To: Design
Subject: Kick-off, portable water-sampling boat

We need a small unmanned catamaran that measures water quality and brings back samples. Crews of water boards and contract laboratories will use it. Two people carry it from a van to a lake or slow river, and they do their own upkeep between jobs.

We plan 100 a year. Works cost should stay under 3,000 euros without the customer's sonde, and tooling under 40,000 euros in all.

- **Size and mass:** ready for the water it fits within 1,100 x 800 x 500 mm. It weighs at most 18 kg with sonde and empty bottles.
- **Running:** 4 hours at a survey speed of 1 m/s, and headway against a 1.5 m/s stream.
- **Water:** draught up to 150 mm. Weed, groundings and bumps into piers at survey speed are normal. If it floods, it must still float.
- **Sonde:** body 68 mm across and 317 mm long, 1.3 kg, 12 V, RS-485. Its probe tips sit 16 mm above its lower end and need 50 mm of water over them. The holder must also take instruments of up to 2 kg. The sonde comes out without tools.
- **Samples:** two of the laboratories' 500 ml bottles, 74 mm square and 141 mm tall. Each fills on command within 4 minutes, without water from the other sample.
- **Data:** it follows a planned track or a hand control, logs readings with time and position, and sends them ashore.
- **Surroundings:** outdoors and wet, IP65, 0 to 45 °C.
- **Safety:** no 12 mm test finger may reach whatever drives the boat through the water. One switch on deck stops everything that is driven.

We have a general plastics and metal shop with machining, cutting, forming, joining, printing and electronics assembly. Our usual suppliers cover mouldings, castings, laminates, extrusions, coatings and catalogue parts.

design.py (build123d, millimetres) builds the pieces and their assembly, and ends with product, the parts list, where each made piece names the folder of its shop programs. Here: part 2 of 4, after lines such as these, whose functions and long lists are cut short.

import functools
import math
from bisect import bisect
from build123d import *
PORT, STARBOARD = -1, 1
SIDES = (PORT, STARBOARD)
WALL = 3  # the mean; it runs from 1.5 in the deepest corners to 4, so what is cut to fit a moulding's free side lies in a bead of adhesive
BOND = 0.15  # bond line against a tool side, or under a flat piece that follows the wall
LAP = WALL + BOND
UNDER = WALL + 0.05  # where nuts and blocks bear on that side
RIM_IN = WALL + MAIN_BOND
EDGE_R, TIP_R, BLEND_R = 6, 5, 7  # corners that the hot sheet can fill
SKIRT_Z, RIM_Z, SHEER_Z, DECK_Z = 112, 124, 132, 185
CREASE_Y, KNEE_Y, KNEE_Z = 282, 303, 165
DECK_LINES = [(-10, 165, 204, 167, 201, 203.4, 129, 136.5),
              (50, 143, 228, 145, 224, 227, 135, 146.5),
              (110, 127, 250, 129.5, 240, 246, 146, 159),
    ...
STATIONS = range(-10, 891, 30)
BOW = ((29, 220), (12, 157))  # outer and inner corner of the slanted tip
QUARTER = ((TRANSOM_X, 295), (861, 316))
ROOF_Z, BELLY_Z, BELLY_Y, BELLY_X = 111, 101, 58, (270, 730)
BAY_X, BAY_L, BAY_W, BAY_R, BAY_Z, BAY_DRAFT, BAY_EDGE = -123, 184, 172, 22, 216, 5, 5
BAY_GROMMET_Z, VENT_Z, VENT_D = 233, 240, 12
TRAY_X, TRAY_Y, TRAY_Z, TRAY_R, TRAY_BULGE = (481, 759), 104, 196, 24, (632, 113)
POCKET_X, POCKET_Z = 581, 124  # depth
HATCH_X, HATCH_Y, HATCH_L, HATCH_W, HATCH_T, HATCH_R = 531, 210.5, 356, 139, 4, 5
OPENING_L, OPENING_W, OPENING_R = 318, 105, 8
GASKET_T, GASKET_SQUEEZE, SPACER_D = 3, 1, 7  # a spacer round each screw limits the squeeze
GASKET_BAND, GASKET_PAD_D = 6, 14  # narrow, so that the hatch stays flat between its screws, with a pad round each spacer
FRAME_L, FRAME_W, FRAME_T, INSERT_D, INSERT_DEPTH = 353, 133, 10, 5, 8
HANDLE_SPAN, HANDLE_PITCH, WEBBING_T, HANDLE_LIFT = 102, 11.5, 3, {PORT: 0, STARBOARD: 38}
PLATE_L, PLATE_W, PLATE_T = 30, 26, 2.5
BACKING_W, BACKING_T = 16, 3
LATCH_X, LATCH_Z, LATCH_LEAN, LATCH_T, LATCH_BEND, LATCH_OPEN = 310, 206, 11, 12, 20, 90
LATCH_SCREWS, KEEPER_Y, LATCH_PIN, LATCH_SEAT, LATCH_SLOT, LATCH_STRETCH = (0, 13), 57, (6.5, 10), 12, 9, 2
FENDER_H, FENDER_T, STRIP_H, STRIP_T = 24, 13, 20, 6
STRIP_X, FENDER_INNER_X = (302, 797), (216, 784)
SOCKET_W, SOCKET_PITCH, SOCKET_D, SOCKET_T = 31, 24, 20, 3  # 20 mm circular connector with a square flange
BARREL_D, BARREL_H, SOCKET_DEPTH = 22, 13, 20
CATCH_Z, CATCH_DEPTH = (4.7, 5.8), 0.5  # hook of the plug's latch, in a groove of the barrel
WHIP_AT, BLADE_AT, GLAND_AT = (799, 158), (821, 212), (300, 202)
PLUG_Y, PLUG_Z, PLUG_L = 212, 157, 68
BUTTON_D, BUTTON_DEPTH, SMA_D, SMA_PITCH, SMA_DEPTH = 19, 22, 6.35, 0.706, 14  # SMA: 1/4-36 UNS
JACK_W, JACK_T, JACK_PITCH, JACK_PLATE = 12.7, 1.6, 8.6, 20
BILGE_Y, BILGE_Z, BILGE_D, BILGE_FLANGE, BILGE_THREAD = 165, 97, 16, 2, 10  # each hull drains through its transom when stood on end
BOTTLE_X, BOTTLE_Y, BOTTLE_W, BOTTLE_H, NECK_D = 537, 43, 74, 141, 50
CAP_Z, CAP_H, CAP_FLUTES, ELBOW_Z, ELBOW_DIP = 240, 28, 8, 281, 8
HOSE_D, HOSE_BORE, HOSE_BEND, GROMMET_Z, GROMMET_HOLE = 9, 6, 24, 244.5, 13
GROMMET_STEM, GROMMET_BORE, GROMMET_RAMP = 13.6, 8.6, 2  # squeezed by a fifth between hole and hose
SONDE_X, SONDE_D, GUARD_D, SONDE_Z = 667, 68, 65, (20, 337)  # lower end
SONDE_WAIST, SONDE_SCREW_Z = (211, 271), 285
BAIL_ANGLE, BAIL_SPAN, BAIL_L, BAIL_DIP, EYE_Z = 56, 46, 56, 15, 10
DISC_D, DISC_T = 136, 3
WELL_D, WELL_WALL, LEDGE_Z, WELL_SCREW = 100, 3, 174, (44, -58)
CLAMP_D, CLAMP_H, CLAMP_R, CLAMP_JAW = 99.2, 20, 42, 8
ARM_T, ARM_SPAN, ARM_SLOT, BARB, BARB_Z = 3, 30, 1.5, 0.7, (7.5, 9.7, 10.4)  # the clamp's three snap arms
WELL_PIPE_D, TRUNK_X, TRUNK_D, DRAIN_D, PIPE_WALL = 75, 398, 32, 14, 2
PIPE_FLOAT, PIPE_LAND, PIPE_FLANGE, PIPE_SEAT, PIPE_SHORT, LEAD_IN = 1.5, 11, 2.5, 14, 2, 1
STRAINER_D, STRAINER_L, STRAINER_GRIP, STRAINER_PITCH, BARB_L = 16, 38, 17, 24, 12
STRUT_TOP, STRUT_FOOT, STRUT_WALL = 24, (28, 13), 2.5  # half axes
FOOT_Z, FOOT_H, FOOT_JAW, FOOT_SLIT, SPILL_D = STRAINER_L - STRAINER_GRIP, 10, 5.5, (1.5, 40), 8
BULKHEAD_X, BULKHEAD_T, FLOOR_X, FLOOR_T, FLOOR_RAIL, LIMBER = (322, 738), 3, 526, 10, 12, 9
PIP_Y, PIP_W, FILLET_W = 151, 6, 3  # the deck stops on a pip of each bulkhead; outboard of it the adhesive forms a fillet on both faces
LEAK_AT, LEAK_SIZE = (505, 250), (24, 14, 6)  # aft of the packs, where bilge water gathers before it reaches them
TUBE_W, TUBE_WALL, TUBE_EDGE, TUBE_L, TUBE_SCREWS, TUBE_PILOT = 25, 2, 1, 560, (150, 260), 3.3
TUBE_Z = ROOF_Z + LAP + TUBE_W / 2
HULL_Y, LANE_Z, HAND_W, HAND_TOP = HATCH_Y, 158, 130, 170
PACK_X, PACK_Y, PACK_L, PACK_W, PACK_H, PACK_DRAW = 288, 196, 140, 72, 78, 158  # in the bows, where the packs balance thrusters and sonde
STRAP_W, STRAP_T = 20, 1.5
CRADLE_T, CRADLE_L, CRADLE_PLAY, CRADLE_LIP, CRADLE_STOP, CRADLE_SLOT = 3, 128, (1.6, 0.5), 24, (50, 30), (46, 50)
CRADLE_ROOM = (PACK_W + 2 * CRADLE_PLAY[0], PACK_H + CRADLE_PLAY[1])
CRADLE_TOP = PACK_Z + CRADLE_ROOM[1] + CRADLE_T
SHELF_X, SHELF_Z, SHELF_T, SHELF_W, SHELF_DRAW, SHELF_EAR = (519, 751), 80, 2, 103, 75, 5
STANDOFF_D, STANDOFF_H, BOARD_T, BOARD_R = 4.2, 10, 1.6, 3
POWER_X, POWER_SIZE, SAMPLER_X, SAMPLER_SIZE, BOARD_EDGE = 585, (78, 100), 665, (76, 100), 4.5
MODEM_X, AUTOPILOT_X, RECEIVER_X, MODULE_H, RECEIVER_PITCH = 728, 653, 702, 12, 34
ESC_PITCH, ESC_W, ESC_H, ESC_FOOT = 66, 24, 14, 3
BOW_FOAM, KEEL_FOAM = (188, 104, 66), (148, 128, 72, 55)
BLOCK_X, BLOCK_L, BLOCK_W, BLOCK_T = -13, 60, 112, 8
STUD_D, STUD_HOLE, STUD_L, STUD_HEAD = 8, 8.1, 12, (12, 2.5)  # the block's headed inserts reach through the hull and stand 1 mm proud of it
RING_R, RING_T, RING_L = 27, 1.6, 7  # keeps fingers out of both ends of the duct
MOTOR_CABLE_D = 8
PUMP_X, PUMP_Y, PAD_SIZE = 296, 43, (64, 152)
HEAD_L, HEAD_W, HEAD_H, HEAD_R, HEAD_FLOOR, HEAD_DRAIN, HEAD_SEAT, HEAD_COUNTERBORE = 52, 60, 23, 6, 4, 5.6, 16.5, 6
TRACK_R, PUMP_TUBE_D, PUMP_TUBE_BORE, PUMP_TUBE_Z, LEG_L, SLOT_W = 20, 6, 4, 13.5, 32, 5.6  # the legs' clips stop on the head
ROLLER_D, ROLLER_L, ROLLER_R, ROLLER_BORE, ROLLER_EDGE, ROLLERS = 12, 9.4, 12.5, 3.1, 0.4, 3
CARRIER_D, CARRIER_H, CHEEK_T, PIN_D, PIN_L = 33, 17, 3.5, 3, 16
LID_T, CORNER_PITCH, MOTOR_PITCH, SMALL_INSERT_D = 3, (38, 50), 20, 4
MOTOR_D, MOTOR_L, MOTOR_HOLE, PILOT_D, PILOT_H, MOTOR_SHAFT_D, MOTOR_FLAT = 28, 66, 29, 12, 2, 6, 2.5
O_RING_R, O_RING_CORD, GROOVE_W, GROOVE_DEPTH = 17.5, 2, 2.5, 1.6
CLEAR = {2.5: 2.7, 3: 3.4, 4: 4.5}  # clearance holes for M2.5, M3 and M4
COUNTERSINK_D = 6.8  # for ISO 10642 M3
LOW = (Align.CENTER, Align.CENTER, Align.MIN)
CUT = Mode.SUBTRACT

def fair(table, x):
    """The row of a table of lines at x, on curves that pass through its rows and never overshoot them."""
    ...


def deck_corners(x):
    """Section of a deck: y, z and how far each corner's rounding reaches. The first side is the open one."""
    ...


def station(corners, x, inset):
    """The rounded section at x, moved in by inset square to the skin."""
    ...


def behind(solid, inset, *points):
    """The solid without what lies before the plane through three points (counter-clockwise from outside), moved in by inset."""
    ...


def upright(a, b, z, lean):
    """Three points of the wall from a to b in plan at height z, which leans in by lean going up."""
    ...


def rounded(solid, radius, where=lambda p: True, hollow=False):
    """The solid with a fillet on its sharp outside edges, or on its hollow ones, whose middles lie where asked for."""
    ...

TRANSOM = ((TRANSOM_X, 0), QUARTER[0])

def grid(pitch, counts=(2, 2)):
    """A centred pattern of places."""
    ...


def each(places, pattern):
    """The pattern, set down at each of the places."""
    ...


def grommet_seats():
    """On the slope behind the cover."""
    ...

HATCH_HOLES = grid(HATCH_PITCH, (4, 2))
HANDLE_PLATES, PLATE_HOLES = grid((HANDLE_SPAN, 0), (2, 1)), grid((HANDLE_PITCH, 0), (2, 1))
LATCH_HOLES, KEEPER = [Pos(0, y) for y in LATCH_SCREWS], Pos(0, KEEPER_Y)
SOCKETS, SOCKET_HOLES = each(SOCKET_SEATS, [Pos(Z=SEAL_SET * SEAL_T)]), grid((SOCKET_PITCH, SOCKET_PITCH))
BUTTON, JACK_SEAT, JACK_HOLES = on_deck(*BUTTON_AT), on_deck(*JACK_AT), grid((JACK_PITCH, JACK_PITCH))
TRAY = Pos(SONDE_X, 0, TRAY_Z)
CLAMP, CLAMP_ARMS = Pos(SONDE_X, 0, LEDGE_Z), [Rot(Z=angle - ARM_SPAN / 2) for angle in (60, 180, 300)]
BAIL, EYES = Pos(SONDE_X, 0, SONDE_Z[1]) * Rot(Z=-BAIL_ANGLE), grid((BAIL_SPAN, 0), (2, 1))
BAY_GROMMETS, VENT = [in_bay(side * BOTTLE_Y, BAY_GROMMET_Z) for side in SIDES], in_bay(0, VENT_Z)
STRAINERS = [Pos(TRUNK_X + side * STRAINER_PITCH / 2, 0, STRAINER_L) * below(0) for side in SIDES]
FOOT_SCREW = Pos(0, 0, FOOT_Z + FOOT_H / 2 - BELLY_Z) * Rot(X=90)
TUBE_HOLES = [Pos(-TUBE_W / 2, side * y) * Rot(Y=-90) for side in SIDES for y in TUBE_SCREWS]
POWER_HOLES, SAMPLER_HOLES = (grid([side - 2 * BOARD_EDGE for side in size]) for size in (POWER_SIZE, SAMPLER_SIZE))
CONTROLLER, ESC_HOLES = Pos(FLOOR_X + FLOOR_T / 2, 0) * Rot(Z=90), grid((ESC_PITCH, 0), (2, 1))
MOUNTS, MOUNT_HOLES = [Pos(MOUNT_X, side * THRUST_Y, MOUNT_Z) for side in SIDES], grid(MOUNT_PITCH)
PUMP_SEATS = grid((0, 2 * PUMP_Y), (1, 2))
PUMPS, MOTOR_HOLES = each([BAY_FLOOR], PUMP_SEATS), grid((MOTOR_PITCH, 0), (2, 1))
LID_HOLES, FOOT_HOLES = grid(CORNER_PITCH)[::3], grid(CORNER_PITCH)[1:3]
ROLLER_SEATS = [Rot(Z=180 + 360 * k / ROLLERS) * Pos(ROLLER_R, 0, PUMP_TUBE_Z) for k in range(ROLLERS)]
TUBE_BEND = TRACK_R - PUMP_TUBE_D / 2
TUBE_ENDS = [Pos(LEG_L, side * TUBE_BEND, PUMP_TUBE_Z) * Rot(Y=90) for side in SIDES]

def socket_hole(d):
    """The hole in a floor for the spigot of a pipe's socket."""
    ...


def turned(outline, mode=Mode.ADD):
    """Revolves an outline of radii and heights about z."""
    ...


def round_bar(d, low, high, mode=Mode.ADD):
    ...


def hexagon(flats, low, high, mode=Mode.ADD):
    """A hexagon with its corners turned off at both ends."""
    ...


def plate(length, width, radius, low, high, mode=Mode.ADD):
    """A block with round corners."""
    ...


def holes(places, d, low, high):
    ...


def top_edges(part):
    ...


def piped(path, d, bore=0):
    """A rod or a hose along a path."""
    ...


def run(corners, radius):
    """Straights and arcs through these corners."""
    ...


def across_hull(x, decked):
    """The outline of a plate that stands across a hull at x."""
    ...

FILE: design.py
def make_bulkhead_adhesive(x):
    """Laid on a bulkhead's upper edge before the deck goes on."""
    deck, foot = (Pos(-HULL_Y, 0, -FILLET_W) * Plane.YZ.offset(x - FILLET_W).to_local_coords(Face(station(deck_corners, x - FILLET_W, inset)))
                  for inset in (WALL, RIM_IN + FILLET_W))
    bulkhead = across_hull(x, True)
    with BuildPart() as bead:
        extrude(deck.cut(foot).face(), BULKHEAD_T + 2 * FILLET_W, (0, 0, 1))
        split(bisect_by=Plane.YZ.offset(PIP_Y + PIP_W - HULL_Y))
        split(bisect_by=Plane.ZX.offset(KNEE_Z))
        extrude(bulkhead, BULKHEAD_T, (0, 0, 1), mode=CUT)
    return bead.part


def make_front_bulkhead():
    outline = across_hull(BULKHEAD_X[0], True)
    with BuildPart() as bulkhead:
        extrude(outline, BULKHEAD_T, (0, 0, 1))
        holes([Pos(y - HULL_Y, TUBE_Z) for y in TUBE_SCREWS], CLEAR[4], 0, BULKHEAD_T)
        holes([Pos(GLAND_AT[1] - HULL_Y, LANE_Z)], 12, 0, BULKHEAD_T)  # for the bow sensor's lead
        with Locations((PACK_Y - HULL_Y, 0)):  # arch over the battery tray, with room for bilge water beside it
            plate(PACK_W + 2 * LIMBER, 2 * (CRADLE_TOP + BOND), 6, 0, BULKHEAD_T, CUT)
    return bulkhead.part


def make_aft_bulkhead():
    """A ring frame that lets a hand through to the fittings on the stern; the shelf slides under two ears on its sill."""
    outline, slot = across_hull(BULKHEAD_X[1], True), SHELF_T + 0.4
    with BuildPart() as bulkhead:
        extrude(outline, BULKHEAD_T, (0, 0, 1))
        with Locations((0, (SHELF_Z + slot + SHELF_EAR + HAND_TOP) / 2)):
            plate(HAND_W, HAND_TOP - SHELF_Z - slot - SHELF_EAR, 12, 0, BULKHEAD_T, CUT)
        with Locations((0, SHELF_Z)):
            for width, height in ((SHELF_W + 1, slot), (SHELF_W - 2 * SHELF_EAR, 20)):
                Box(width, height, BULKHEAD_T, align=(Align.CENTER, Align.MIN, Align.MIN), mode=CUT)
    return bulkhead.part


def floor_holes():
    """In the floor's top edge, for the inserts that hold speed controller and shelf."""
    return each([Pos(0, SHELF_Z, FLOOR_T / 2)], each(ESC_HOLES, [Rot(X=-90)]))


def make_floor():
    outline, low, high = across_hull(FLOOR_X, False), LAP + FLOOR_RAIL, SHELF_Z - FLOOR_RAIL
    with BuildPart() as floor:
        extrude(outline, FLOOR_T, (0, 0, 1))
        with Locations((0, (low + high) / 2)):
            plate(SHELF_W + FLOOR_RAIL, high - low, 15, 0, FLOOR_T, CUT)
        holes([Pos(-SHELF_W / 2 - FLOOR_RAIL, LAP)], 2 * LIMBER, 0, FLOOR_T)
        holes(floor_holes(), SMALL_INSERT_D, -FLOOR_RAIL - 1, 0)
    return floor.part


def make_cross_tube():
    with BuildPart() as tube:
        Box(TUBE_W, TUBE_L, TUBE_W)
        fillet(tube.edges().filter_by(Axis.Y), TUBE_EDGE)
        Box(TUBE_W - 2 * TUBE_WALL, TUBE_L, TUBE_W - 2 * TUBE_WALL, mode=CUT)
        holes(TUBE_HOLES, TUBE_PILOT, -TUBE_WALL - 1, 0)  # pilots for 4.2 tapping screws
    return tube.part


def foam_block(length, width, height, bevel=0):
    rake = math.tan(math.radians(bevel)) * height / 2
    with BuildPart() as block:
        with BuildSketch(Plane.XZ):
            Polygon((rake, -height / 2), (length, -height / 2), (length, height / 2), (-rake, height / 2), align=None)
        extrude(amount=width / 2, both=True)
    return block.part


def make_bow_foam():
    """Lies on the battery tray."""
    return foam_block(*BOW_FOAM)


def make_keel_foam():
    """Lies under the shelf; its bevel clears the ramp of the tunnel."""
    return foam_block(*KEEL_FOAM)


def make_battery_tray():
    """Bent hot to a channel with two lips and a front stop; the pack slides in from under the hatch."""
    t, (width, height), (stop_w, stop_h) = CRADLE_T, CRADLE_ROOM, CRADLE_STOP
    with BuildPart() as tray:
        with BuildSketch(Plane.YZ):
            with Locations((0, height / 2)):
                RectangleRounded(width + 2 * t, height + 2 * t, 2 * t)
                RectangleRounded(width, height, t, mode=CUT)
            with Locations((0, height)):
                Rectangle(2 * CRADLE_LIP, 4 * t, mode=CUT)
        extrude(amount=CRADLE_L / 2, both=True)
        with BuildSketch(Plane.XZ):
            with Locations((t - PACK_L / 2, t)):
                Circle(2 * t)
                Circle(t, mode=CUT)
                Rectangle(2 * t, 2 * t, align=Align.MAX, mode=Mode.INTERSECT)
            with Locations((-PACK_L / 2, stop_h)):
                Rectangle(t, stop_h - t, align=Align.MAX)
            Rectangle(PACK_L / 2 - t, t, align=Align.MAX)
        extrude(amount=stop_w / 2, both=True)
        with Locations((sum(CRADLE_SLOT) / 2, 0, PACK_H / 2)):
            Box(CRADLE_SLOT[1] - CRADLE_SLOT[0], 2 * PACK_W, STRAP_W + 2, mode=CUT)
    return tray.part


def make_battery_strap():
    """Round the pack's rear end, through the slot in each wall of the tray, and back on itself: it presses the pack on the stop."""
    rear, end, slot, t = PACK_L / 2, CRADLE_L / 2, CRADLE_SLOT[1], STRAP_T
    inner = CRADLE_ROOM[0] / 2
    outer = inner + CRADLE_T
    with BuildPart() as strap:
        with BuildSketch():
            Polygon((rear, 0), (rear + 2 * t, 0), (rear + 2 * t, PACK_W / 2), (end + 1, outer + t), (slot - t, outer + t), (slot - t, inner - t),
                    (rear - 3, inner - t), (rear, PACK_W / 2 - 3), align=None)
            Polygon((slot, inner), (end + 3, inner), (end, outer), (slot, outer), align=None, mode=CUT)
            mirror(about=Plane.XZ)
        extrude(amount=STRAP_W / 2, both=True)
    return strap.part


def make_battery():
    with BuildPart() as pack:
        Box(PACK_L, PACK_W, PACK_H, align=LOW)
        fillet(pack.edges(), 4)
    return pack.part


def make_shelf():
    """Held by the speed controller's two screws; it draws forward and lifts out through the hatch with all that it carries."""
    with BuildPart() as shelf:
        with Locations((sum(SHELF_X) / 2, 0)):
            plate(SHELF_X[1] - SHELF_X[0], SHELF_W, 4, 0, SHELF_T)
        holes(shelf_holes(), STANDOFF_D, 0, SHELF_T)
        holes(each([CONTROLLER], ESC_HOLES), CLEAR[3], 0, SHELF_T)
    return shelf.part


def shelf_holes():
    return each([Pos(POWER_X, 0)], POWER_HOLES) + each([Pos(SAMPLER_X, 0)], SAMPLER_HOLES)


def bare_board(size, pattern):
    with BuildPart() as board:
        plate(*size, BOARD_R, 0, BOARD_T)
        holes(pattern, 3.2, 0, BOARD_T)
    return board.part


def make_power_board():
    return bare_board(POWER_SIZE, POWER_HOLES)


def make_sampler_board():
    return bare_board(SAMPLER_SIZE, SAMPLER_HOLES)


def make_module(length, width):
    """A cased radio or computer with a row of sockets across each end of its top."""
    with BuildPart() as module:
        plate(length, width, 3, 0, MODULE_H)
        chamfer(top_edges(module), 1)
        with Locations(*grid((length - 12, 0), (2, 1))):
            plate(4, width - 10, 0.5, MODULE_H - 1, MODULE_H, CUT)
    return module.part


def make_speed_controller():
    """Screwed to the shelf, which spreads its heat."""
    with BuildPart() as controller:
        plate(ESC_PITCH + 8, ESC_W, 4, 0, ESC_FOOT)
        plate(ESC_PITCH - 10, ESC_W, 3, ESC_FOOT, ESC_H)
        with Locations(*each([Pos(10, 0)], grid((0, 5), (1, 4)))):
            plate(30, 2, 0.5, ESC_H - 3, ESC_H, CUT)
        holes(ESC_HOLES, CLEAR[3], 0, ESC_FOOT)
    return controller.part


def make_leak_sensor():
    """Its two studs stand just off the hull's bottom; the autopilot raises the alarm and turns for home."""
    length, width, height = LEAK_SIZE
    with BuildPart() as sensor:
        plate(length, width, 3, 0, height)
        with Locations(*each([Pos(-length / 2, 0)], grid((0, width / 2), (1, 2)))):
            round_bar(3, 0.5, height - 2)
    return sensor.part


def make_backing_block():
    """Of the hull's own plastic, and welded to it with cement."""
    with BuildPart() as block:
        with Locations((BLOCK_X, 0)):
            plate(BLOCK_L, BLOCK_W, 4, 0, BLOCK_T)
        holes(MOUNT_HOLES, STUD_HOLE, 0, BLOCK_T)
    return block.part


def make_block_insert():
    """Blind, and bonded in from inside the hull. The thruster's bracket seats on its end, so the screw's preload stays in metal,
    and its head takes any pull."""
    (head, thick), barrel = STUD_HEAD, STUD_D / 2
    with BuildPart() as insert:
        turned([(2, 0), (barrel - 0.3, 0), (barrel, 0.3), (barrel, STUD_L), (head / 2, STUD_L), (head / 2, STUD_L + thick), (0, STUD_L + thick),
                (0, STUD_L), (2, STUD_L)])
    return insert.part


# ---------------------------------------------------------------- Hatches, handles, latches, fenders

def make_hatch():
    with BuildPart() as hatch:
        plate(HATCH_L, HATCH_W, HATCH_R, 0, HATCH_T)
        holes(HATCH_HOLES, CLEAR[4], 0, HATCH_T)
    return hatch.part


def make_hatch_gasket():
    length, width = HATCH_L - 2, HATCH_W - 2
    with BuildPart() as gasket:
        plate(length, width, HATCH_R - 1, 0, GASKET_T)
        with BuildSketch() as window:
            Rectangle(length - 2 * GASKET_BAND, width - 2 * GASKET_BAND)
            with Locations(*HATCH_HOLES):
                Circle(GASKET_PAD_D / 2, mode=CUT)
            fillet(window.vertices(), 2)
        extrude(amount=GASKET_T, mode=CUT)
        holes(HATCH_HOLES, SPACER_D, 0, GASKET_T)
    return gasket.part


def make_hatch_frame():
    """Bonded under the opening; its inserts are blind, so the screws let no water in"""
    with BuildPart() as frame:
        plate(FRAME_L, FRAME_W, HATCH_R, -FRAME_T, 0)
        plate(OPENING_L, OPENING_W, OPENING_R, -FRAME_T, 0, CUT)
        holes(HATCH_HOLES, INSERT_D, -INSERT_DEPTH, 0)
    return frame.part


def make_handle(lift):
    """Webbing that folds out from under the plates into a ribbed rubber grip; y points up the deck."""
    def swung(x, y, z):
        return Vector(x, y + 10, z - WEBBING_T).rotate(Axis.X, -lift) + (0, -10, WEBBING_T)
    grip = Edge.make_three_point_arc(swung(-HANDLE_SPAN / 2, -36, 9), swung(0, -52, 6.5), swung(HANDLE_SPAN / 2, -36, 9))
    edge = (HANDLE_SPAN + PLATE_L) / 2
    with BuildPart() as handle:
        with BuildSketch():
            Polygon((edge - PLATE_L + 2, -11), (edge + 6, -11), (edge + 18, -8), (edge + 18, -4), (edge + 2, 11), (edge - PLATE_L + 2, 11),
                    align=None)
        extrude(amount=WEBBING_T)
        with BuildSketch(Plane.XY.offset(WEBBING_T)):
            Polygon((edge + 0.5, -11), (edge + 6, -11), (edge + 18, -8), (edge + 18, -4), (edge + 2, 11), (edge + 0.5, 11), align=None)
        extrude(amount=WEBBING_T)
        fold = [(edge + 1, -9, 2), (edge + 17, -6, 2), (edge + 17, -6, 5.5), (edge + 1, -9, 5.5)]
        mouth = [grip @ 0.97 + swung(x, y, z) - swung(0, 0, 0) for x, y, z in ((-3, 5, -3), (3, -5, -3), (3, -5, 3), (-3, 5, 3))]
        add(Solid.make_loft([Wire.make_polygon(fold), Wire.make_polygon(mouth)], ruled=True))
        mirror(about=Plane.YZ)
        add(piped(Wire(grip), 19))
        outward = (grip @ 0.5 - grip.arc_center).normalized()
        for k in range(7):
            along = 0.23 + 0.09 * k
            add(Solid.make_cylinder(8.4, 5, Plane(grip @ along + outward * 3, z_dir=grip % along).offset(-2.5)))
        holes(each(HANDLE_PLATES, PLATE_HOLES), CLEAR[4], 0, WEBBING_T)
    return handle.part


def make_handle_plate():
    with BuildPart() as clamp:
        plate(PLATE_L, PLATE_W, 6, 0, PLATE_T)
        holes(PLATE_HOLES, CLEAR[4], 0, PLATE_T)
    return clamp.part


def make_backing_plate():
    with BuildPart() as backing:
        plate(PLATE_L + 10, BACKING_W, 4, 0, BACKING_T)
        holes(PLATE_HOLES, CLEAR[4], 0, BACKING_T)
    return backing.part


def make_latch_base():
    with BuildPart() as base:
        with Locations((0, LATCH_PIN[0])):
            plate(LATCH_SLOT - 0.4, LATCH_SCREWS[1] + 9, 4, 0, LATCH_SEAT)
        add(Solid.make_cylinder(1.5, 17, Plane((-8.5, *LATCH_PIN), z_dir=(1, 0, 0))))
        holes(LATCH_HOLES, CLEAR[3], 0, LATCH_SEAT)
    return base.part


def make_latch_strap():
    """Rubber, with a fork for its base, a window, an eye that is stretched over the keeper, and a T that is bent out for two fingers."""
    low, high = LATCH_PIN[1] - LATCH_T / 2, LATCH_PIN[1] + LATCH_T / 2
    with BuildPart() as strap:
        with BuildSketch(Plane.XY.offset(low)) as plan:
            half = [(8.5, LATCH_PIN[0] - LATCH_T / 2), (8.5, KEEPER_Y + 8), (5.5, KEEPER_Y + 14)]
            Polygon(*half, *[(-x, y) for x, y in half[::-1]], align=None)
            fillet(plan.vertices().group_by(Axis.Y)[1], 6)
        extrude(amount=LATCH_T)
        fillet(strap.edges().filter_by(Axis.X).group_by(Axis.Y)[0], LATCH_T / 2 - 0.1)
        with BuildSketch(Location((0, KEEPER_Y + 13, low + 0.5), (LATCH_BEND, 0, 0))):
            Rectangle(10, 12, align=(Align.CENTER, Align.MIN))
            with Locations((0, 13.5)):
                RectangleRounded(39, 15, 5)
            with Locations((-10.4, 5.5), (10.4, 5.5)):
                Circle(5.5, mode=CUT)
        extrude(amount=LATCH_T - 0.5)
        with Locations((0, 1)):
            plate(LATCH_SLOT, 42, 3, low, high, CUT)
        with Locations((0, KEEPER_Y - 22)):
            plate(LATCH_SLOT, 18, 3, low, high, CUT)
        with Locations((0, KEEPER_Y - 0.5 - LATCH_STRETCH / 2)):
            plate(LATCH_SLOT, 15 - LATCH_STRETCH, 3, low, high, CUT)
        with Locations((0, KEEPER_Y + 1)):
            plate(LATCH_SLOT, 18, 3, LATCH_SEAT, high + 2, CUT)
        add(Solid.make_cylinder(1.6, 20, Plane((-10, *LATCH_PIN), z_dir=(1, 0, 0))), mode=CUT)
    return strap.part


def make_keeper():
    """Its lip, ramped on the outside, catches the end of the strap's eye."""
    with BuildPart() as keeper:
        plate(LATCH_SLOT - 0.4, 14, 3, 0, LATCH_SEAT)
        with BuildSketch(Plane.YZ):
            Polygon((3.5, LATCH_SEAT - 1), (7, LATCH_SEAT - 1), (7, LATCH_SEAT), (9, LATCH_SEAT), (9, LATCH_SEAT + 1), (6, LATCH_SEAT + 4),
                    (3.5, LATCH_SEAT + 4), align=None)
        extrude(amount=1.3, both=True)
        holes([Pos()], CLEAR[3], 0, LATCH_SEAT)
    return keeper.part


@functools.cache
def sheer_line():
    """The starboard deck's edge at the lap joint: from the bridge round the bow, aft, and round the stern to the bridge."""
    def edge(column, xs):
        return Edge.make_spline([(x, fair(DECK_LINES, x)[column], RIM_Z) for x in xs], parameters=list(xs))
    inner, outer = edge(0, STATIONS), edge(1, STATIONS)
    solid = Solid.extrude(Face(Wire([inner, Edge.make_line(inner @ 1, outer @ 1), outer, Edge.make_line(outer @ 0, inner @ 0)])), (0, 0, 10))
    for wall in (BOW, TRANSOM, QUARTER):
        solid = behind(solid, 0, *upright(*wall, RIM_Z, 0))
    return rounded(solid, TIP_R, lambda p: RIM_Z + 1 < p.Z < RIM_Z + 9).faces().sort_by(Axis.Z)[0]


def fender(side, region, height, depth, scarf=None):
    """A D profile along that part of the lap joint which lies in the region; its outer end may be cut on a slant."""
    plan, rim = sheer_line(), height / 2
    path = Wire(plan.outer_wire().intersect(Solid.extrude(Face(Wire.make_polygon(region)), (0, 0, DECK_Z))).edges())
    outward = (path % 0).cross(Vector(0, 0, 1))
    outward *= -1 if plan.is_inside(path @ 0 + outward) else 1
    corner = lambda out, up: path @ 0 + outward * out + (0, 0, up)
    profile = Face(Wire([Edge.make_line(corner(0, rim), corner(0, -rim)), Edge.make_line(corner(0, -rim), corner(depth / 4, -rim)),
                         Edge.make_bezier(corner(depth / 4, -rim), corner(depth * 1.25, -rim), corner(depth * 1.25, rim), corner(depth / 4, rim)),
                         Edge.make_line(corner(depth / 4, rim), corner(0, rim))]))
    with BuildPart() as length:
        add(Solid.sweep(profile, path, mode=path.moved(Pos(Z=rim))))
        if scarf:
            x, way = scarf
            split(bisect_by=Plane((x, fair(DECK_LINES, x)[1] + STRIP_T, 0), z_dir=(way, 1, 0)), keep=Keep.BOTTOM)
        if side == PORT:
            mirror(about=Plane.XZ, mode=Mode.REPLACE)
    return length.part


def make_bow_fender(side):
    x, inner = STRIP_X[0], FENDER_INNER_X[0]
    return fender(side, [(0, 0), (inner, 0), (inner, HULL_Y), (x, HULL_Y), (x, 350), (0, 350)], FENDER_H, FENDER_T, (x, 1))


def make_stern_fender(side):
    x, inner = STRIP_X[1], FENDER_INNER_X[1]
    return fender(side, [(x, HULL_Y), (inner, HULL_Y), (inner, 0), (900, 0), (900, 350), (x, 350)], FENDER_H, FENDER_T, (x, -1))


def make_rub_strip(side):
    return fender(side, [(STRIP_X[0], HULL_Y), (STRIP_X[1], HULL_Y), (STRIP_X[1], 350), (STRIP_X[0], 350)], STRIP_H, STRIP_T)


# ---------------------------------------------------------------- Deck fittings

def make_socket(poles, pins=True):
    """With pins, or with an insert that has a hole for each pole."""
    with BuildPart() as socket:
        plate(SOCKET_W, SOCKET_W, 3.5, 0, SOCKET_T)
        round_bar(BARREL_D, SOCKET_T, BARREL_H)
        round_bar(SOCKET_D, -SOCKET_DEPTH, 0)
        round_bar(BARREL_D - 4, SOCKET_T, BARREL_H, CUT)
        root, low, high = BARREL_D / 2 - CATCH_DEPTH - 0.1, CATCH_Z[0] - 0.1, CATCH_Z[1] + 0.05
        turned([(root, low), (BARREL_D / 2, low), (BARREL_D / 2, high), (root, high)], CUT)
        if not pins:
            round_bar(BARREL_D - 7, SOCKET_T, BARREL_H - 1)
        with PolarLocations(4.5, poles):
            round_bar(2.5 if pins else 1.6, SOCKET_T, BARREL_H - 2 * pins, Mode.ADD if pins else CUT)
        holes(SOCKET_HOLES, CLEAR[3], 0, SOCKET_T)
    return socket.part


def make_flange_gasket(width, radius, thickness, bore, screws, d):
    """Under a square flange; its holes hug the body and the screws."""
    with BuildPart() as gasket:
        plate(width, width, radius, 0, thickness)
        round_bar(bore, 0, thickness, CUT)
        holes(screws, d, 0, thickness)
    return gasket.part


def make_bilge_socket():
    """Its flange is bonded on the transom"""
    with BuildPart() as socket:
        round_bar(BILGE_D + 8, 0, BILGE_FLANGE)
        round_bar(BILGE_D, -WALL - 3, 0)
        round_bar(BILGE_THREAD, -WALL - 3, BILGE_FLANGE, CUT)
    return socket.part


def make_bilge_plug():
    """Turned by hand"""
    with BuildPart() as plug:
        shank(BILGE_THREAD, 9)
        round_bar(BILGE_D + 2, 0, 3)
        plate(BILGE_D, 3, 1, 3, 10)
    return plug.part


def make_nut_plate():
    """Backs a socket and takes its four screws"""
    with BuildPart() as nut:
        plate(SOCKET_W + 2, SOCKET_W + 2, 4, 0, BACKING_T)
        round_bar(SOCKET_D + 0.5, 0, BACKING_T, CUT)
        holes(SOCKET_HOLES, 3, 0, BACKING_T)
    return nut.part


def make_socket_cap():
    with BuildPart() as cap:
        round_bar(BARREL_D + 4, 6.5, BARREL_H + 3)
        fillet(top_edges(cap), 1.5)
        with BuildSketch(Plane.XZ):  # tether
            with Locations((15, 10)):
                SlotOverall(16, 9)
                SlotOverall(12.5, 5.5, mode=CUT)
        extrude(amount=3, both=True)
        round_bar(BARREL_D - 1, 0, BARREL_H, CUT)
    return cap.part


def make_thruster_plug():
    end = SOCKET_T + PLUG_L
    with BuildPart() as plug:
        turned([(BARREL_D / 2, 6), (12.7, 6), (12.7, 34), (11.5, 36), (11.5, 46), (10, 46), (10, end - 6), (7.5, end), (MOTOR_CABLE_D / 2, end),
                (MOTOR_CABLE_D / 2, end - 4), (0, end - 4), (0, BARREL_H), (BARREL_D / 2, BARREL_H)])
        hexagon(23, 48, end - 8)
        for z, radius in ((29, 12.7), (38, 11.5), (43, 11.5)):  # seams of the shell and its ring
            turned([(radius - 0.6, z), (radius + 0.1, z), (radius + 0.1, z + 0.8), (radius - 0.6, z + 0.8)], CUT)
        with Locations((-12.5, 0)):  # seat of the latch, and its button
            plate(2, 12, 0.5, 7, 26)
            plate(6, 7, 1, 26, 32)
    return plug.part


def make_plug_latch():
    """Its hook rides over the barrel on a ramp and drops into the groove."""
    (low, high), barrel = CATCH_Z, BARREL_D / 2
    hook = [(-14.5, low), (-barrel - 0.1, low), (CATCH_DEPTH - barrel, high - 0.2), (CATCH_DEPTH - barrel, high), (-13.5, high)]
    with BuildPart() as latch:
        with BuildSketch(Plane.XZ):
            Polygon(*hook, (-13.5, 25.5), (-16.5, 25.5), (-16.5, 19), (-15, 17), (-15, 8), align=None)
        extrude(amount=6, both=True)
    return latch.part


def make_dust_cap():
    """Hangs from the transom socket by its strap."""
    with BuildPart() as cap:
        round_bar(BARREL_D + 4, SOCKET_T, SOCKET_T + 1.5)
        with BuildSketch(Plane.XZ):
            Polygon((12, SOCKET_T), (15, SOCKET_T + 0.5), (41, 15), (41, 17), (14.5, SOCKET_T + 2.2), (12, SOCKET_T + 1.5), align=None)
        extrude(amount=2.5, both=True)
        with Locations(Pos(50, 0, 19) * Rot(20, -22, 0)):
            turned([(0, -2), (11.5, -2), (11.5, 1), (8.5, 1), (8.5, 6), (6.5, 6), (6.5, 0), (0, 0)])
        round_bar(BARREL_D - 0.3, 0, BARREL_H, CUT)
    return cap.part


def make_power_button():
    with BuildPart() as button:
        turned([(0, -BUTTON_DEPTH), (8, -BUTTON_DEPTH), (8, -13), (BUTTON_D / 2, -13), (BUTTON_D / 2, 0), (11.5, 0), (11.5, 1), (10, 2),
                (7.6, 2), (7.6, 1), (7, 1), (7, 2), (0, 2)])
    return button.part


def make_sma_socket():
    with BuildPart() as socket:
        round_bar(SMA_D, -UNDER, 8)
        hexagon(8, -UNDER - 2.5, -UNDER)
        round_bar(4, -SMA_DEPTH, -UNDER)
        round_bar(4.6, 6, 8, CUT)
    return socket.part


def make_flange_jack():
    with BuildPart() as jack:
        plate(JACK_W, JACK_W, 1, 0, JACK_T)
        round_bar(SMA_D, JACK_T, 9.5)
        round_bar(4, -SMA_DEPTH, 0)
        round_bar(4.6, 7.5, 9.5, CUT)
        holes(JACK_HOLES, CLEAR[2.5], 0, JACK_T)
    return jack.part


def make_jack_plate():
    """Bonded under the flange jack, so that its screws are worked from above"""
    with BuildPart() as nut:
        plate(JACK_PLATE, JACK_PLATE, 4, 0, BACKING_T)
        round_bar(CLEAR[4], 0, BACKING_T, CUT)
        holes(JACK_HOLES, 2.5, 0, BACKING_T)
    return nut.part


def make_whip_antenna():
    with BuildPart() as whip:
        turned([(SMA_D / 2, 2.5), (5, 2.5), (5, 20), (4.2, 21), (4.2, 28), (5, 29), (5, 44), (4.5, 48), (3, 178), (2, 181), (0, 182), (0, 8),
                (SMA_D / 2, 8)])
        add(Solid.make_cylinder(2, 9.4, Plane((0, -4.7, 24.5), z_dir=(0, 1, 0))))  # knuckle pin
    return whip.part


def make_blade_antenna():
    with BuildPart() as blade:
        turned([(SMA_D / 2, 2.5), (5, 2.5), (5, 18), (4.2, 19), (4.2, 26), (5, 27), (5, 44), (0, 44), (0, 8), (SMA_D / 2, 8)])
        for z, width, thick in ((38, 9, 8), (60, 17, 7), (145, 18, 6), (155, 13, 4.5), (158, 6, 3)):
            with BuildSketch(Plane.XY.offset(z)):
                Ellipse(width / 2, thick / 2)
        loft(ruled=True)
    return blade.part


def make_compass():
    with BuildPart() as compass:
        plate(50, 30, 3, 0, 2.5)
        plate(34, 30, 2, 2.5, 20)
        chamfer(top_edges(compass), 0.6)
        plate(36, 32, 2, 17.2, 17.6, CUT)  # seam of the lid
        plate(33.2, 29.2, 1.6, 17.2, 17.6)
        holes(grid((43, 0), (2, 1)), 3.2, 0, 2.5)
        holes(grid((27, 23)), 3.4, 19.4, 20)  # lid screws
        with Locations(Pos(17, 0, 11) * Rot(Y=90)):  # gland
            hexagon(12, 0, 3)
            round_bar(8, 3, 5)
            hexagon(11, 5, 11)
            round_bar(8, 11, 14)
    return compass.part


def make_gnss_antenna():
    with BuildPart() as antenna:
        plate(56, 58, 12, 0, 23)
        chamfer(top_edges(antenna), 4)
        fillet(antenna.edges().group_by(Axis.Z)[0], 1.5)
        with Locations(Pos(27, 0, 8) * Rot(Y=90)):
            round_bar(7, 0, 7)
    return antenna.part


def make_bow_gland():
    with BuildPart() as gland:
        turned([(2, -9), (4, -9), (4, 0), (4, 5), (5.4, 5), (5.4, 13), (3.6, 16), (1.7, 16), (1.7, 12), (2, 12)])
        hexagon(12, 0, 3)
        hexagon(11, 5, 12)
        round_bar(3.4, -9, 16, CUT)
    return gland.part

# ---------------------------------------------------------------- Sonde

def make_sonde():
    low, high = (z - TRAY_Z for z in SONDE_Z)
    body, guard, (ring, cap) = SONDE_D / 2, GUARD_D / 2, (z - TRAY_Z for z in SONDE_WAIST)
    with BuildPart() as sonde:
        turned([(0, low), (guard, low), (guard, low + 105), (body, low + 107), (body, ring - 1.5), (body - 1.5, ring),
                (body - 1.5, cap), (body, cap + 1.5), (body, high - 2), (body - 2, high), (0, high)])
        with Locations(*[Rot(Z=35 + 90 * k) * Pos(body, 0, SONDE_SCREW_Z - TRAY_Z) * Rot(Y=90) for k in range(4)]):  # screws of the cap
            turned([(2.5, -1.5), (3.2, -1.5), (3.2, 0), (0, 0), (0, -0.4), (2.5, -0.4)], CUT)
            hexagon(2.5, -2, 0, CUT)
        round_bar(GUARD_D - 6, low + 4, low + 85, CUT)  # guard round the probes
        with PolarLocations(guard, 6):
            with Locations((0, 0, low + 14)):
                Box(14, 14, 60, align=LOW, mode=CUT)
        with PolarLocations(17, 5):
            round_bar(14, low + 16, low + 85)
        with Locations((12.5, 10, high)):  # second connector under its dummy plug
            turned([(0, 0), (10.5, 0), (10.5, 33), (9.5, 35), (6, 35), (6, 40), (4, 45), (0, 45)])
        holes(each([TRAY.inverse() * BAIL], EYES), 5, -8, 0)
    return sonde.part


def make_sonde_connector():
    with BuildPart() as connector:
        hexagon(16, 0, 4)
        round_bar(15, 4, 13)
        with PolarLocations(4, 6):
            round_bar(1.8, 13, 23)
    return connector.part


def make_eye_screw():
    with BuildPart() as eye:
        shank(5, 6)
        turned([(0, 0), (4.5, 0), (4.5, 2), (2.5, 5), (2, EYE_Z - 3), (0, EYE_Z - 3)])
        add(Pos(Z=EYE_Z) * Rot(Y=90) * Solid.make_torus(3.7, 1.7))
    return eye.part


def make_bail():
    """Spring wire with its ends turned out through the eyes."""
    half = BAIL_SPAN / 2
    corners = [(half + 5, 0), (half - 6, 0), (half - 1, BAIL_L - 25), (0, BAIL_L + 9)]
    with BuildPart() as bail:
        add(piped(run([*corners, *[(-x, y) for x, y in corners[-2::-1]]], 3.5), 3))
    return bail.part


def flanged_pipe(d, top):
    """Goes in from below once the deck is on: it floats in the belly's hole until it finds its socket, and its flange is bonded outside."""
    outer, bore, high, land = d / 2, d / 2 - PIPE_WALL, top - PIPE_SHORT - BELLY_Z, d / 2 + PIPE_FLOAT + PIPE_LAND
    with BuildPart() as pipe:
        turned([(bore + LEAD_IN, -PIPE_FLANGE), (land - 3, -PIPE_FLANGE), (land, -1), (land, 0), (outer, 0), (outer, high - LEAD_IN),
                (outer - LEAD_IN / 2, high), (bore, high), (bore, LEAD_IN - PIPE_FLANGE)])
    return pipe.part


def pipe_socket(d):
    """Bonded under a floor of the loose deck, with its spigot in the floor's hole."""
    bore, outer, under, low = d / 2 + BOND, socket_hole(d) / 2 - BOND, -LAP, -PIPE_SHORT - PIPE_SEAT
    with BuildPart() as socket:
        turned([(bore + LEAD_IN, low), (outer, low), (outer, under - PIPE_FLANGE), (outer + PIPE_LAND - 2, under - PIPE_FLANGE),
                (outer + PIPE_LAND - 2, under), (outer, under), (outer, -0.3), (bore, -0.3), (bore, low + 2 * LEAD_IN)])
    return socket.part


def make_well_pipe():
    """Leads the sonde through the bridge's belly and keeps the bridge dry"""
    return flanged_pipe(WELL_PIPE_D, LEDGE_Z - WELL_WALL)


def barb_outline(root, grow=0):
    """A snap arm's barb: 29 degrees going in, 45 coming out."""
    (low, foot, tip), out = BARB_Z, WELL_D / 2 + BARB + grow
    return [(root, low - 4 * grow), (out, foot - 4 * grow), (out, tip), (root, tip + out - root)]


def make_well_head():
    """Bonded under the tray, with its spigot in the tray's hole; the clamp stands on its ledge and snaps into its groove"""
    socket, cup, under, ledge = WELL_PIPE_D / 2 + BOND, WELL_D / 2, -UNDER, LEDGE_Z - TRAY_Z
    outer, neck, floor = cup + WELL_WALL, SONDE_D / 2 + 1.5, ledge - WELL_WALL
    low = floor - PIPE_SHORT - PIPE_SEAT
    with BuildPart() as head:
        turned([(socket + LEAD_IN, low), (socket + PIPE_WALL, low), (socket + PIPE_WALL, floor), (outer, floor), (outer, under - PIPE_FLANGE),
                (outer + PIPE_LAND, under - PIPE_FLANGE), (outer + PIPE_LAND, under), (outer, under), (outer, -0.3), (cup + LEAD_IN, -0.3),
                (cup, -0.3 - 2 * LEAD_IN), (cup, ledge), (neck + LEAD_IN, ledge), (neck, ledge - LEAD_IN), (neck, floor), (socket, floor),
                (socket, low + 2 * LEAD_IN)])
        with Locations((0, 0, ledge)):
            turned(barb_outline(CLAMP_D / 2, 0.1), CUT)
        with BuildSketch(Plane.XY.offset(under)):
            lug = Vector(*WELL_SCREW)
            SlotArc(Edge.make_line(lug.normalized() * (cup + 6), lug), 10)
        extrude(amount=-14)
        holes([Pos(*WELL_SCREW, under)], INSERT_D, -12, 0)
    return head.part


def make_sonde_clamp():
    """A slit ring that sets the sonde's depth. It stays on the sonde, which a pull of about 80 N lifts out of the well"""
    rim = CLAMP_D / 2
    arm, slot = rim - ARM_T, rim - ARM_T - ARM_SLOT
    sector = lambda outline, start, angle: Rot(Z=start) * Solid.revolve(Face(Wire.make_polygon([(r, 0, z) for r, z in outline])), angle, Axis.Z)
    band = lambda inner, outer: [(inner, 0), (outer, 0), (outer, CLAMP_H), (inner, CLAMP_H)]
    with BuildPart() as clamp:
        round_bar(CLAMP_D, 0, CLAMP_H)
        chamfer(clamp.edges().filter_by(GeomType.CIRCLE), LEAD_IN)
        round_bar(SONDE_D + 0.1, 0, CLAMP_H, CUT)
        Box(CLAMP_D, 2, CLAMP_H, align=(Align.MIN, Align.CENTER, Align.MIN), mode=CUT)
        with Locations(*CLAMP_ARMS):
            add(sector(band(slot, arm), 0, ARM_SPAN), mode=CUT)
            add(sector(band(slot, rim + 1), ARM_SPAN, 2), mode=CUT)
            add(sector(barb_outline(rim - 0.1), ARM_SPAN - 9, 8))
        with Locations(Pos(CLAMP_R, 0, CLAMP_H / 2) * Rot(X=90)):
            round_bar(CLEAR[4], -35, 35, CUT)
            round_bar(7.6, CLAMP_JAW, 35, CUT)
            with Locations(Rot(Z=30)):
                hexagon(7.2, -35, -CLAMP_JAW + 2, CUT)
    return clamp.part


def make_sonde_disc():
    with BuildPart() as disc:
        round_bar(DISC_D, 0, DISC_T)
        round_bar(SONDE_D - 0.6, 0, DISC_T, CUT)
    return disc.part


# ---------------------------------------------------------------- Bottles and hoses

def make_bottle():
    with BuildPart() as bottle:
        for wall, mode in ((0, Mode.ADD), (1.2, CUT)):
            with BuildSketch(Plane.XY.offset(wall)) as foot:
                RectangleRounded(BOTTLE_W - 2 * wall, BOTTLE_W - 2 * wall, 13 - wall)
            body = Solid.extrude(foot.sketch.face(), (0, 0, CAP_Z - POCKET_Z - 4 - 2 * wall))
            body = body.fillet(12 - wall, top_edges(body))
            body = body.fillet(6 - wall, body.edges().group_by(Axis.Z)[0])
            add(body.fuse(Solid.make_cylinder(NECK_D / 2 - 2 * wall, BOTTLE_H - 50, Plane.XY.offset(50))), mode=mode)
    return bottle.part


def make_bottle_cap():
    rim = POCKET_Z + BOTTLE_H - CAP_Z
    with BuildPart() as cap:
        turned([(NECK_D / 2, 3), (30.5, 3), (30.5, 0), (32.5, 0), (32.5, 3.6), (31.8, 3.6), (31.8, 4.4), (32.5, 4.4), (32.5, 7), (29, 9),
                (28, CAP_H - 1), (27, CAP_H), (4, CAP_H), (4, rim), (NECK_D / 2, rim)])  # with the seam of its tamper ring
        turned([(24, CAP_H - 0.4), (25, CAP_H - 0.4), (25, CAP_H), (24, CAP_H)], CUT)
        for k in range(CAP_FLUTES):  # hollows for the fingers, with fine ribs between them
            turn = 360 * k / CAP_FLUTES
            holes([Rot(Z=turn) * Pos(52, 0)], 50, 9.5, CAP_H)
            holes([Rot(Z=turn + 180 / CAP_FLUTES + step) * Pos(28.6, 0) for step in (-5, 0, 5)], 1.4, 10, CAP_H)
        holes([Pos(0, -12)], 2, rim, CAP_H)  # vent
    return cap.part


def make_elbow():
    rise = ELBOW_Z - CAP_Z - CAP_H
    with BuildPart() as elbow:
        turned([(0, -8), (3.8, -8), (4.4, -3), (4, -3), (4, 0), (0, 0)])  # its barb snaps under the cap
        hexagon(12, 0, 4)
        round_bar(9, 4, rise + 4.5)
        with Locations(barb := Pos(Z=rise) * Rot(Y=-90 - ELBOW_DIP)):
            round_bar(8.6, 0, 10)
            plate(13, 12, 3, 7, 9)  # catch of the coupling
            round_bar(HOSE_BORE + 0.5, 10, 22)
        holes([barb], 4.5, 0, 22)
        round_bar(5, -8, rise + 2.5, CUT)
    return elbow.part


def make_grommet(grip):
    """Its stem seals in the drilled hole and on the hose, whatever the wall; a ramp behind the wall draws its flange down into the sealant."""
    bore, stem, foot, crest = GROMMET_BORE / 2, GROMMET_STEM / 2, GROMMET_RAMP / 2 - grip, -GROMMET_RAMP / 2 - grip
    with BuildPart() as grommet:
        turned([(bore, crest - 1.5), (stem - 0.8, crest - 1.5), (stem + 1, crest), (stem, foot), (stem, 0), (11, 0), (11, 3), (9.5, 4.5), (bore, 4.5)])
    return grommet.part


def pump_ports(side):
    """The ends of a pump's tube: the inlet inboard, the outlet outboard."""
    return each([PUMPS[SIDES.index(side)]], TUBE_ENDS[::side])


def make_outlet_hose(side):
    k, start = SIDES.index(side), pump_ports(side)[1]
    barb = Pos(BOTTLE_X, side * BOTTLE_Y, ELBOW_Z) * Rot(Y=-90 - ELBOW_DIP)
    marks = ((start, (2, 24)), (BAY_GROMMETS[k], (22, -13)), (grommet_seats()[k], (-14, 7)), (barb, (38, 10)))
    with BuildPart() as hose:
        add(piped(run([(place * Pos(Z=z)).position for place, heights in marks for z in heights], HOSE_BEND), HOSE_D, HOSE_BORE))
    return hose.part


def make_inlet_hose(side):
    """From the pump down the trunk to its strainer"""
    start, knee = ((pump_ports(side)[0] * Pos(Z=z)).position for z in (2, 25))
    end, y = STRAINERS[SIDES.index(side)].position, side * (HOSE_D / 2 + 1)
    path = run([start, knee, (TRUNK_X + 2, y, start.Z), (TRUNK_X + 5 * side, 4 * side, BELLY_Z + 4), end + (0, 0, BARB_L + 8), end], HOSE_BEND)
    with BuildPart() as hose:
        add(piped(path, HOSE_D, HOSE_BORE))
    return hose.part


def make_trunk():
    """Drains the pump bay overboard and leads the intake hoses down. Under the belly it is a streamlined strut with a slit foot,
    which holds the strainers under water and takes any snag off the hoses"""
    pipe, low, floor, top = flanged_pipe(TRUNK_D, BAY_Z), FOOT_Z - BELLY_Z, FOOT_Z + FOOT_H - BELLY_Z, -PIPE_FLANGE
    oval = lambda z, a, b: Wire(Edge.make_ellipse(a, b, Plane.XY.offset(z)))
    mouth, (slit, reach) = TRUNK_D / 2 - PIPE_WALL + LEAD_IN + 0.5, FOOT_SLIT
    with BuildPart() as trunk:
        add(Solid.make_loft([oval(low, *STRUT_FOOT), oval(floor, *STRUT_FOOT), oval(top, STRUT_TOP, mouth + STRUT_WALL)], ruled=True))
        add(Solid.make_loft([oval(floor, *[half - STRUT_WALL for half in STRUT_FOOT]), oval(top, mouth + 1, mouth)], ruled=True), mode=CUT)
        add(pipe)
        with Locations(*grid((STRAINER_PITCH, 0), (2, 1))):
            bore = STRAINER_D / 2 + 0.05
            turned([(0, low), (bore + 0.5, low), (bore, low + 0.5), (bore, floor), (0, floor)], CUT)
        with Locations((0, 0, low)):
            Box(3 * STRUT_FOOT[0], slit, reach, align=LOW, mode=CUT)
        holes([Pos(0, 0, top - SPILL_D) * Rot(Y=90)], SPILL_D, 0, STRUT_FOOT[0])  # the bay drains here, aft and above the water
        with Locations(FOOT_SCREW):
            round_bar(CLEAR[3], -20, 20, CUT)
            round_bar(6, FOOT_JAW, 20, CUT)
            with Locations(Rot(Z=30)):
                hexagon(5.7, -20, -FOOT_JAW, CUT)
    return trunk.part


def make_trunk_socket():
    return pipe_socket(TRUNK_D)


def make_drain_pipe():
    """Lets rain and spillage out of the bottle pocket"""
    return flanged_pipe(DRAIN_D, POCKET_Z)


def make_drain_socket():
    return pipe_socket(DRAIN_D)


def make_ear_clip(d):
    with BuildPart() as clip:
        round_bar(d + 0.6, 0, 5)
        Box(d / 2 + 3, 4, 5, align=(Align.MIN, Align.CENTER, Align.MIN))
        round_bar(d - 0.6, 0, 5, CUT)
    return clip.part


def make_strainer():
    """Its collar stops under the strut's foot"""
    barb, outer, collar = HOSE_BORE / 2, STRAINER_D / 2, STRAINER_GRIP
    with BuildPart() as strainer:
        turned([(2, -BARB_L), (barb - 0.2, -BARB_L), (barb + 0.4, 4 - BARB_L), (barb, 4 - BARB_L), (barb, 0), (4.5, 0), (outer, 7), (outer, collar),
                (outer + 1.5, collar), (outer + 1.5, collar + 1.5), (outer, collar + 1.5), (outer, STRAINER_L - 2),
                (outer - 2, STRAINER_L), (0, STRAINER_L), (0, STRAINER_L - 3), (outer - 0.7, STRAINER_L - 3), (outer - 0.7, 18), (2, 18)])
        with PolarLocations(outer, 16):
            with Locations((0, 0, 19)):
                Box(3, 0.8, 15, align=LOW, mode=CUT)
    return strainer.part


def make_vent():
    """Its membrane lets air and gas through and keeps water out"""
    with BuildPart() as vent:
        shank(VENT_D, 10)
        hexagon(17, 0, 4)
        round_bar(15, 4, 7)
        round_bar(7, -10, 3, CUT)
        with PolarLocations(7.5, 6):
            with Locations((0, 0, 5)):
                Box(4, 3, 1.5, mode=CUT)
    return vent.part


# ---------------------------------------------------------------- Peristaltic pumps

def make_pump_pad():
    """Bonded under the bay's floor; its inserts are blind."""
    with BuildPart() as pad:
        plate(*PAD_SIZE, 8, -FRAME_T, 0)
        holes(PUMP_SEATS, MOTOR_HOLE, -FRAME_T, 0)
        holes(each(PUMP_SEATS, FOOT_HOLES), SMALL_INSERT_D, -INSERT_DEPTH, 0)
    return pad.part


def make_pump_motor():
    case, pilot, bore = MOTOR_D / 2, PILOT_D / 2, MOTOR_SHAFT_D / 2 + 0.02
    with BuildPart() as motor:
        turned([(0, -MOTOR_L), (case - 1, -MOTOR_L), (case - 0.3, 1 - MOTOR_L), (case - 0.3, -30), (case, -30), (case, 0), (pilot, 0),
                (pilot, PILOT_H - 0.5), (pilot - 0.5, PILOT_H), (bore, PILOT_H), (bore, -10), (0, -10)])
        holes(MOTOR_HOLES, 3, -6, 0)
    return motor.part


def d_shaft(play, low, high, mode=Mode.ADD):
    with BuildSketch(Plane.XY.offset(low)) as plan:
        Circle(MOTOR_SHAFT_D / 2 + play)
        split(bisect_by=Plane.YZ.offset(MOTOR_FLAT + play), keep=Keep.BOTTOM)
    add(Solid.extrude(plan.sketch.face(), (0, 0, high - low)), mode=mode)


def make_pump_motor_shaft():
    foot = PUMP_TUBE_Z - CARRIER_H / 2
    with BuildPart() as shaft:
        round_bar(MOTOR_SHAFT_D, -10, foot)
        d_shaft(0, foot, foot + 13)
    return shaft.part


def make_pump_housing():
    """An O-ring seals it on the bay's floor and a lip seal shuts the shaft's bore; what leaks from the tube runs out between its legs."""
    with BuildPart() as housing:
        plate(HEAD_L, HEAD_W, HEAD_R, 0, HEAD_H)
        round_bar(2 * TRACK_R, HEAD_FLOOR, HEAD_H, CUT)
        round_bar(PILOT_D + 0.05, 0, HEAD_FLOOR, CUT)
        with BuildSketch(Plane.XY.offset(HEAD_H)):  # slots that grip the tube's legs
            with Locations(*each([Pos(HEAD_L / 2, 0)], grid((0, 2 * TUBE_BEND), (1, 2)))):
                SlotCenterToCenter(HEAD_L, SLOT_W)
        extrude(amount=PUMP_TUBE_Z - PUMP_TUBE_D / 2 - HEAD_H, mode=CUT)
        with Locations((0, 0, HEAD_FLOOR)):
            Box(HEAD_L, HEAD_DRAIN, HEAD_H, align=(Align.MIN, Align.CENTER, Align.MIN), mode=CUT)
        inner, outer = O_RING_R - GROOVE_W / 2, O_RING_R + GROOVE_W / 2
        turned([(inner, 0), (outer, 0), (outer, GROOVE_DEPTH), (inner, GROOVE_DEPTH)], CUT)
        with Locations(*each([Pos(Z=HEAD_FLOOR)], MOTOR_HOLES)):
            CounterSinkHole(CLEAR[3] / 2, COUNTERSINK_D / 2, HEAD_FLOOR, 90)
        holes(LID_HOLES, SMALL_INSERT_D, HEAD_H - INSERT_DEPTH, HEAD_H)
        holes(FOOT_HOLES, CLEAR[3], 0, HEAD_H)
        holes(FOOT_HOLES, HEAD_COUNTERBORE, HEAD_SEAT, HEAD_H)
    return housing.part


def make_roller_carrier():
    half = CARRIER_H / 2
    with BuildPart() as carrier:
        round_bar(CARRIER_D, -half, half)
        round_bar(CARRIER_D, CHEEK_T - half, half - CHEEK_T, CUT)
        with BuildSketch():  # hub and three spokes between the rollers
            Circle(ROLLER_R - 1)
            with Locations(*[seat * Pos(Z=-PUMP_TUBE_Z) for seat in ROLLER_SEATS]):
                Circle(ROLLER_D / 2 + 0.6, mode=CUT)
        extrude(amount=half, both=True)
        d_shaft(0.05, -half, half, CUT)
        holes(ROLLER_SEATS, PIN_D - 0.08, -PUMP_TUBE_Z - half, half)  # press fit; floor and lid shut the pins in
    return carrier.part


def make_roller():
    with BuildPart() as roller:
        round_bar(ROLLER_D, -ROLLER_L / 2, ROLLER_L / 2)
        chamfer(roller.edges().filter_by(GeomType.CIRCLE), ROLLER_EDGE)
        round_bar(ROLLER_BORE, -ROLLER_L / 2, ROLLER_L / 2, CUT)
    return roller.part


def make_pump_tube():
    ends = [end.position for end in TUBE_ENDS]
    bend = Edge.make_three_point_arc((0, ends[0].Y, PUMP_TUBE_Z), (-TUBE_BEND, 0, PUMP_TUBE_Z), (0, ends[1].Y, PUMP_TUBE_Z))
    with BuildPart() as tube:
        add(piped(Wire([Edge.make_line(ends[0], bend @ 0), bend, Edge.make_line(bend @ 1, ends[1])]), PUMP_TUBE_D, PUMP_TUBE_BORE))
    return tube.part


def make_joiner():
    small, large = PUMP_TUBE_BORE / 2, HOSE_BORE / 2
    with BuildPart() as joiner:
        turned([(1.5, -8), (small - 0.1, -8), (small + 0.3, -5), (small, -5), (small, 0), (4.5, 0), (4.5, 2), (large, 2), (large, 9),
                (large + 0.4, 9), (large - 0.2, 13), (1.5, 13)])
    return joiner.part


def make_pump_lid():
    with BuildPart() as lid:
        plate(HEAD_L, HEAD_W, HEAD_R, 0, LID_T)
        holes(LID_HOLES, CLEAR[3], 0, LID_T)
    return lid.part


# ---------------------------------------------------------------- Thrusters

def ogive(radius, base, length, tip=0):
    """A fairing that runs out from a radius to its tip."""
    start, end = (radius, 0, base), (tip, 0, base + length)
    curve = Edge.make_bezier(start, (radius, 0, base + 0.6 * length), end)
    rest = Wire.make_polygon([end, *([(0, 0, base + length)] if tip else []), (0, 0, base), start], close=False)
    return Solid.revolve(Face(Wire([curve, *rest.edges()])), 360, Axis.Z)


def finger_ring(middle):
    inner, outer, low, high = RING_R - RING_T / 2, RING_R + RING_T / 2, middle - RING_L / 2, middle + RING_L / 2
    turned([(inner, low), (outer, low), (outer, high), (inner, high)])
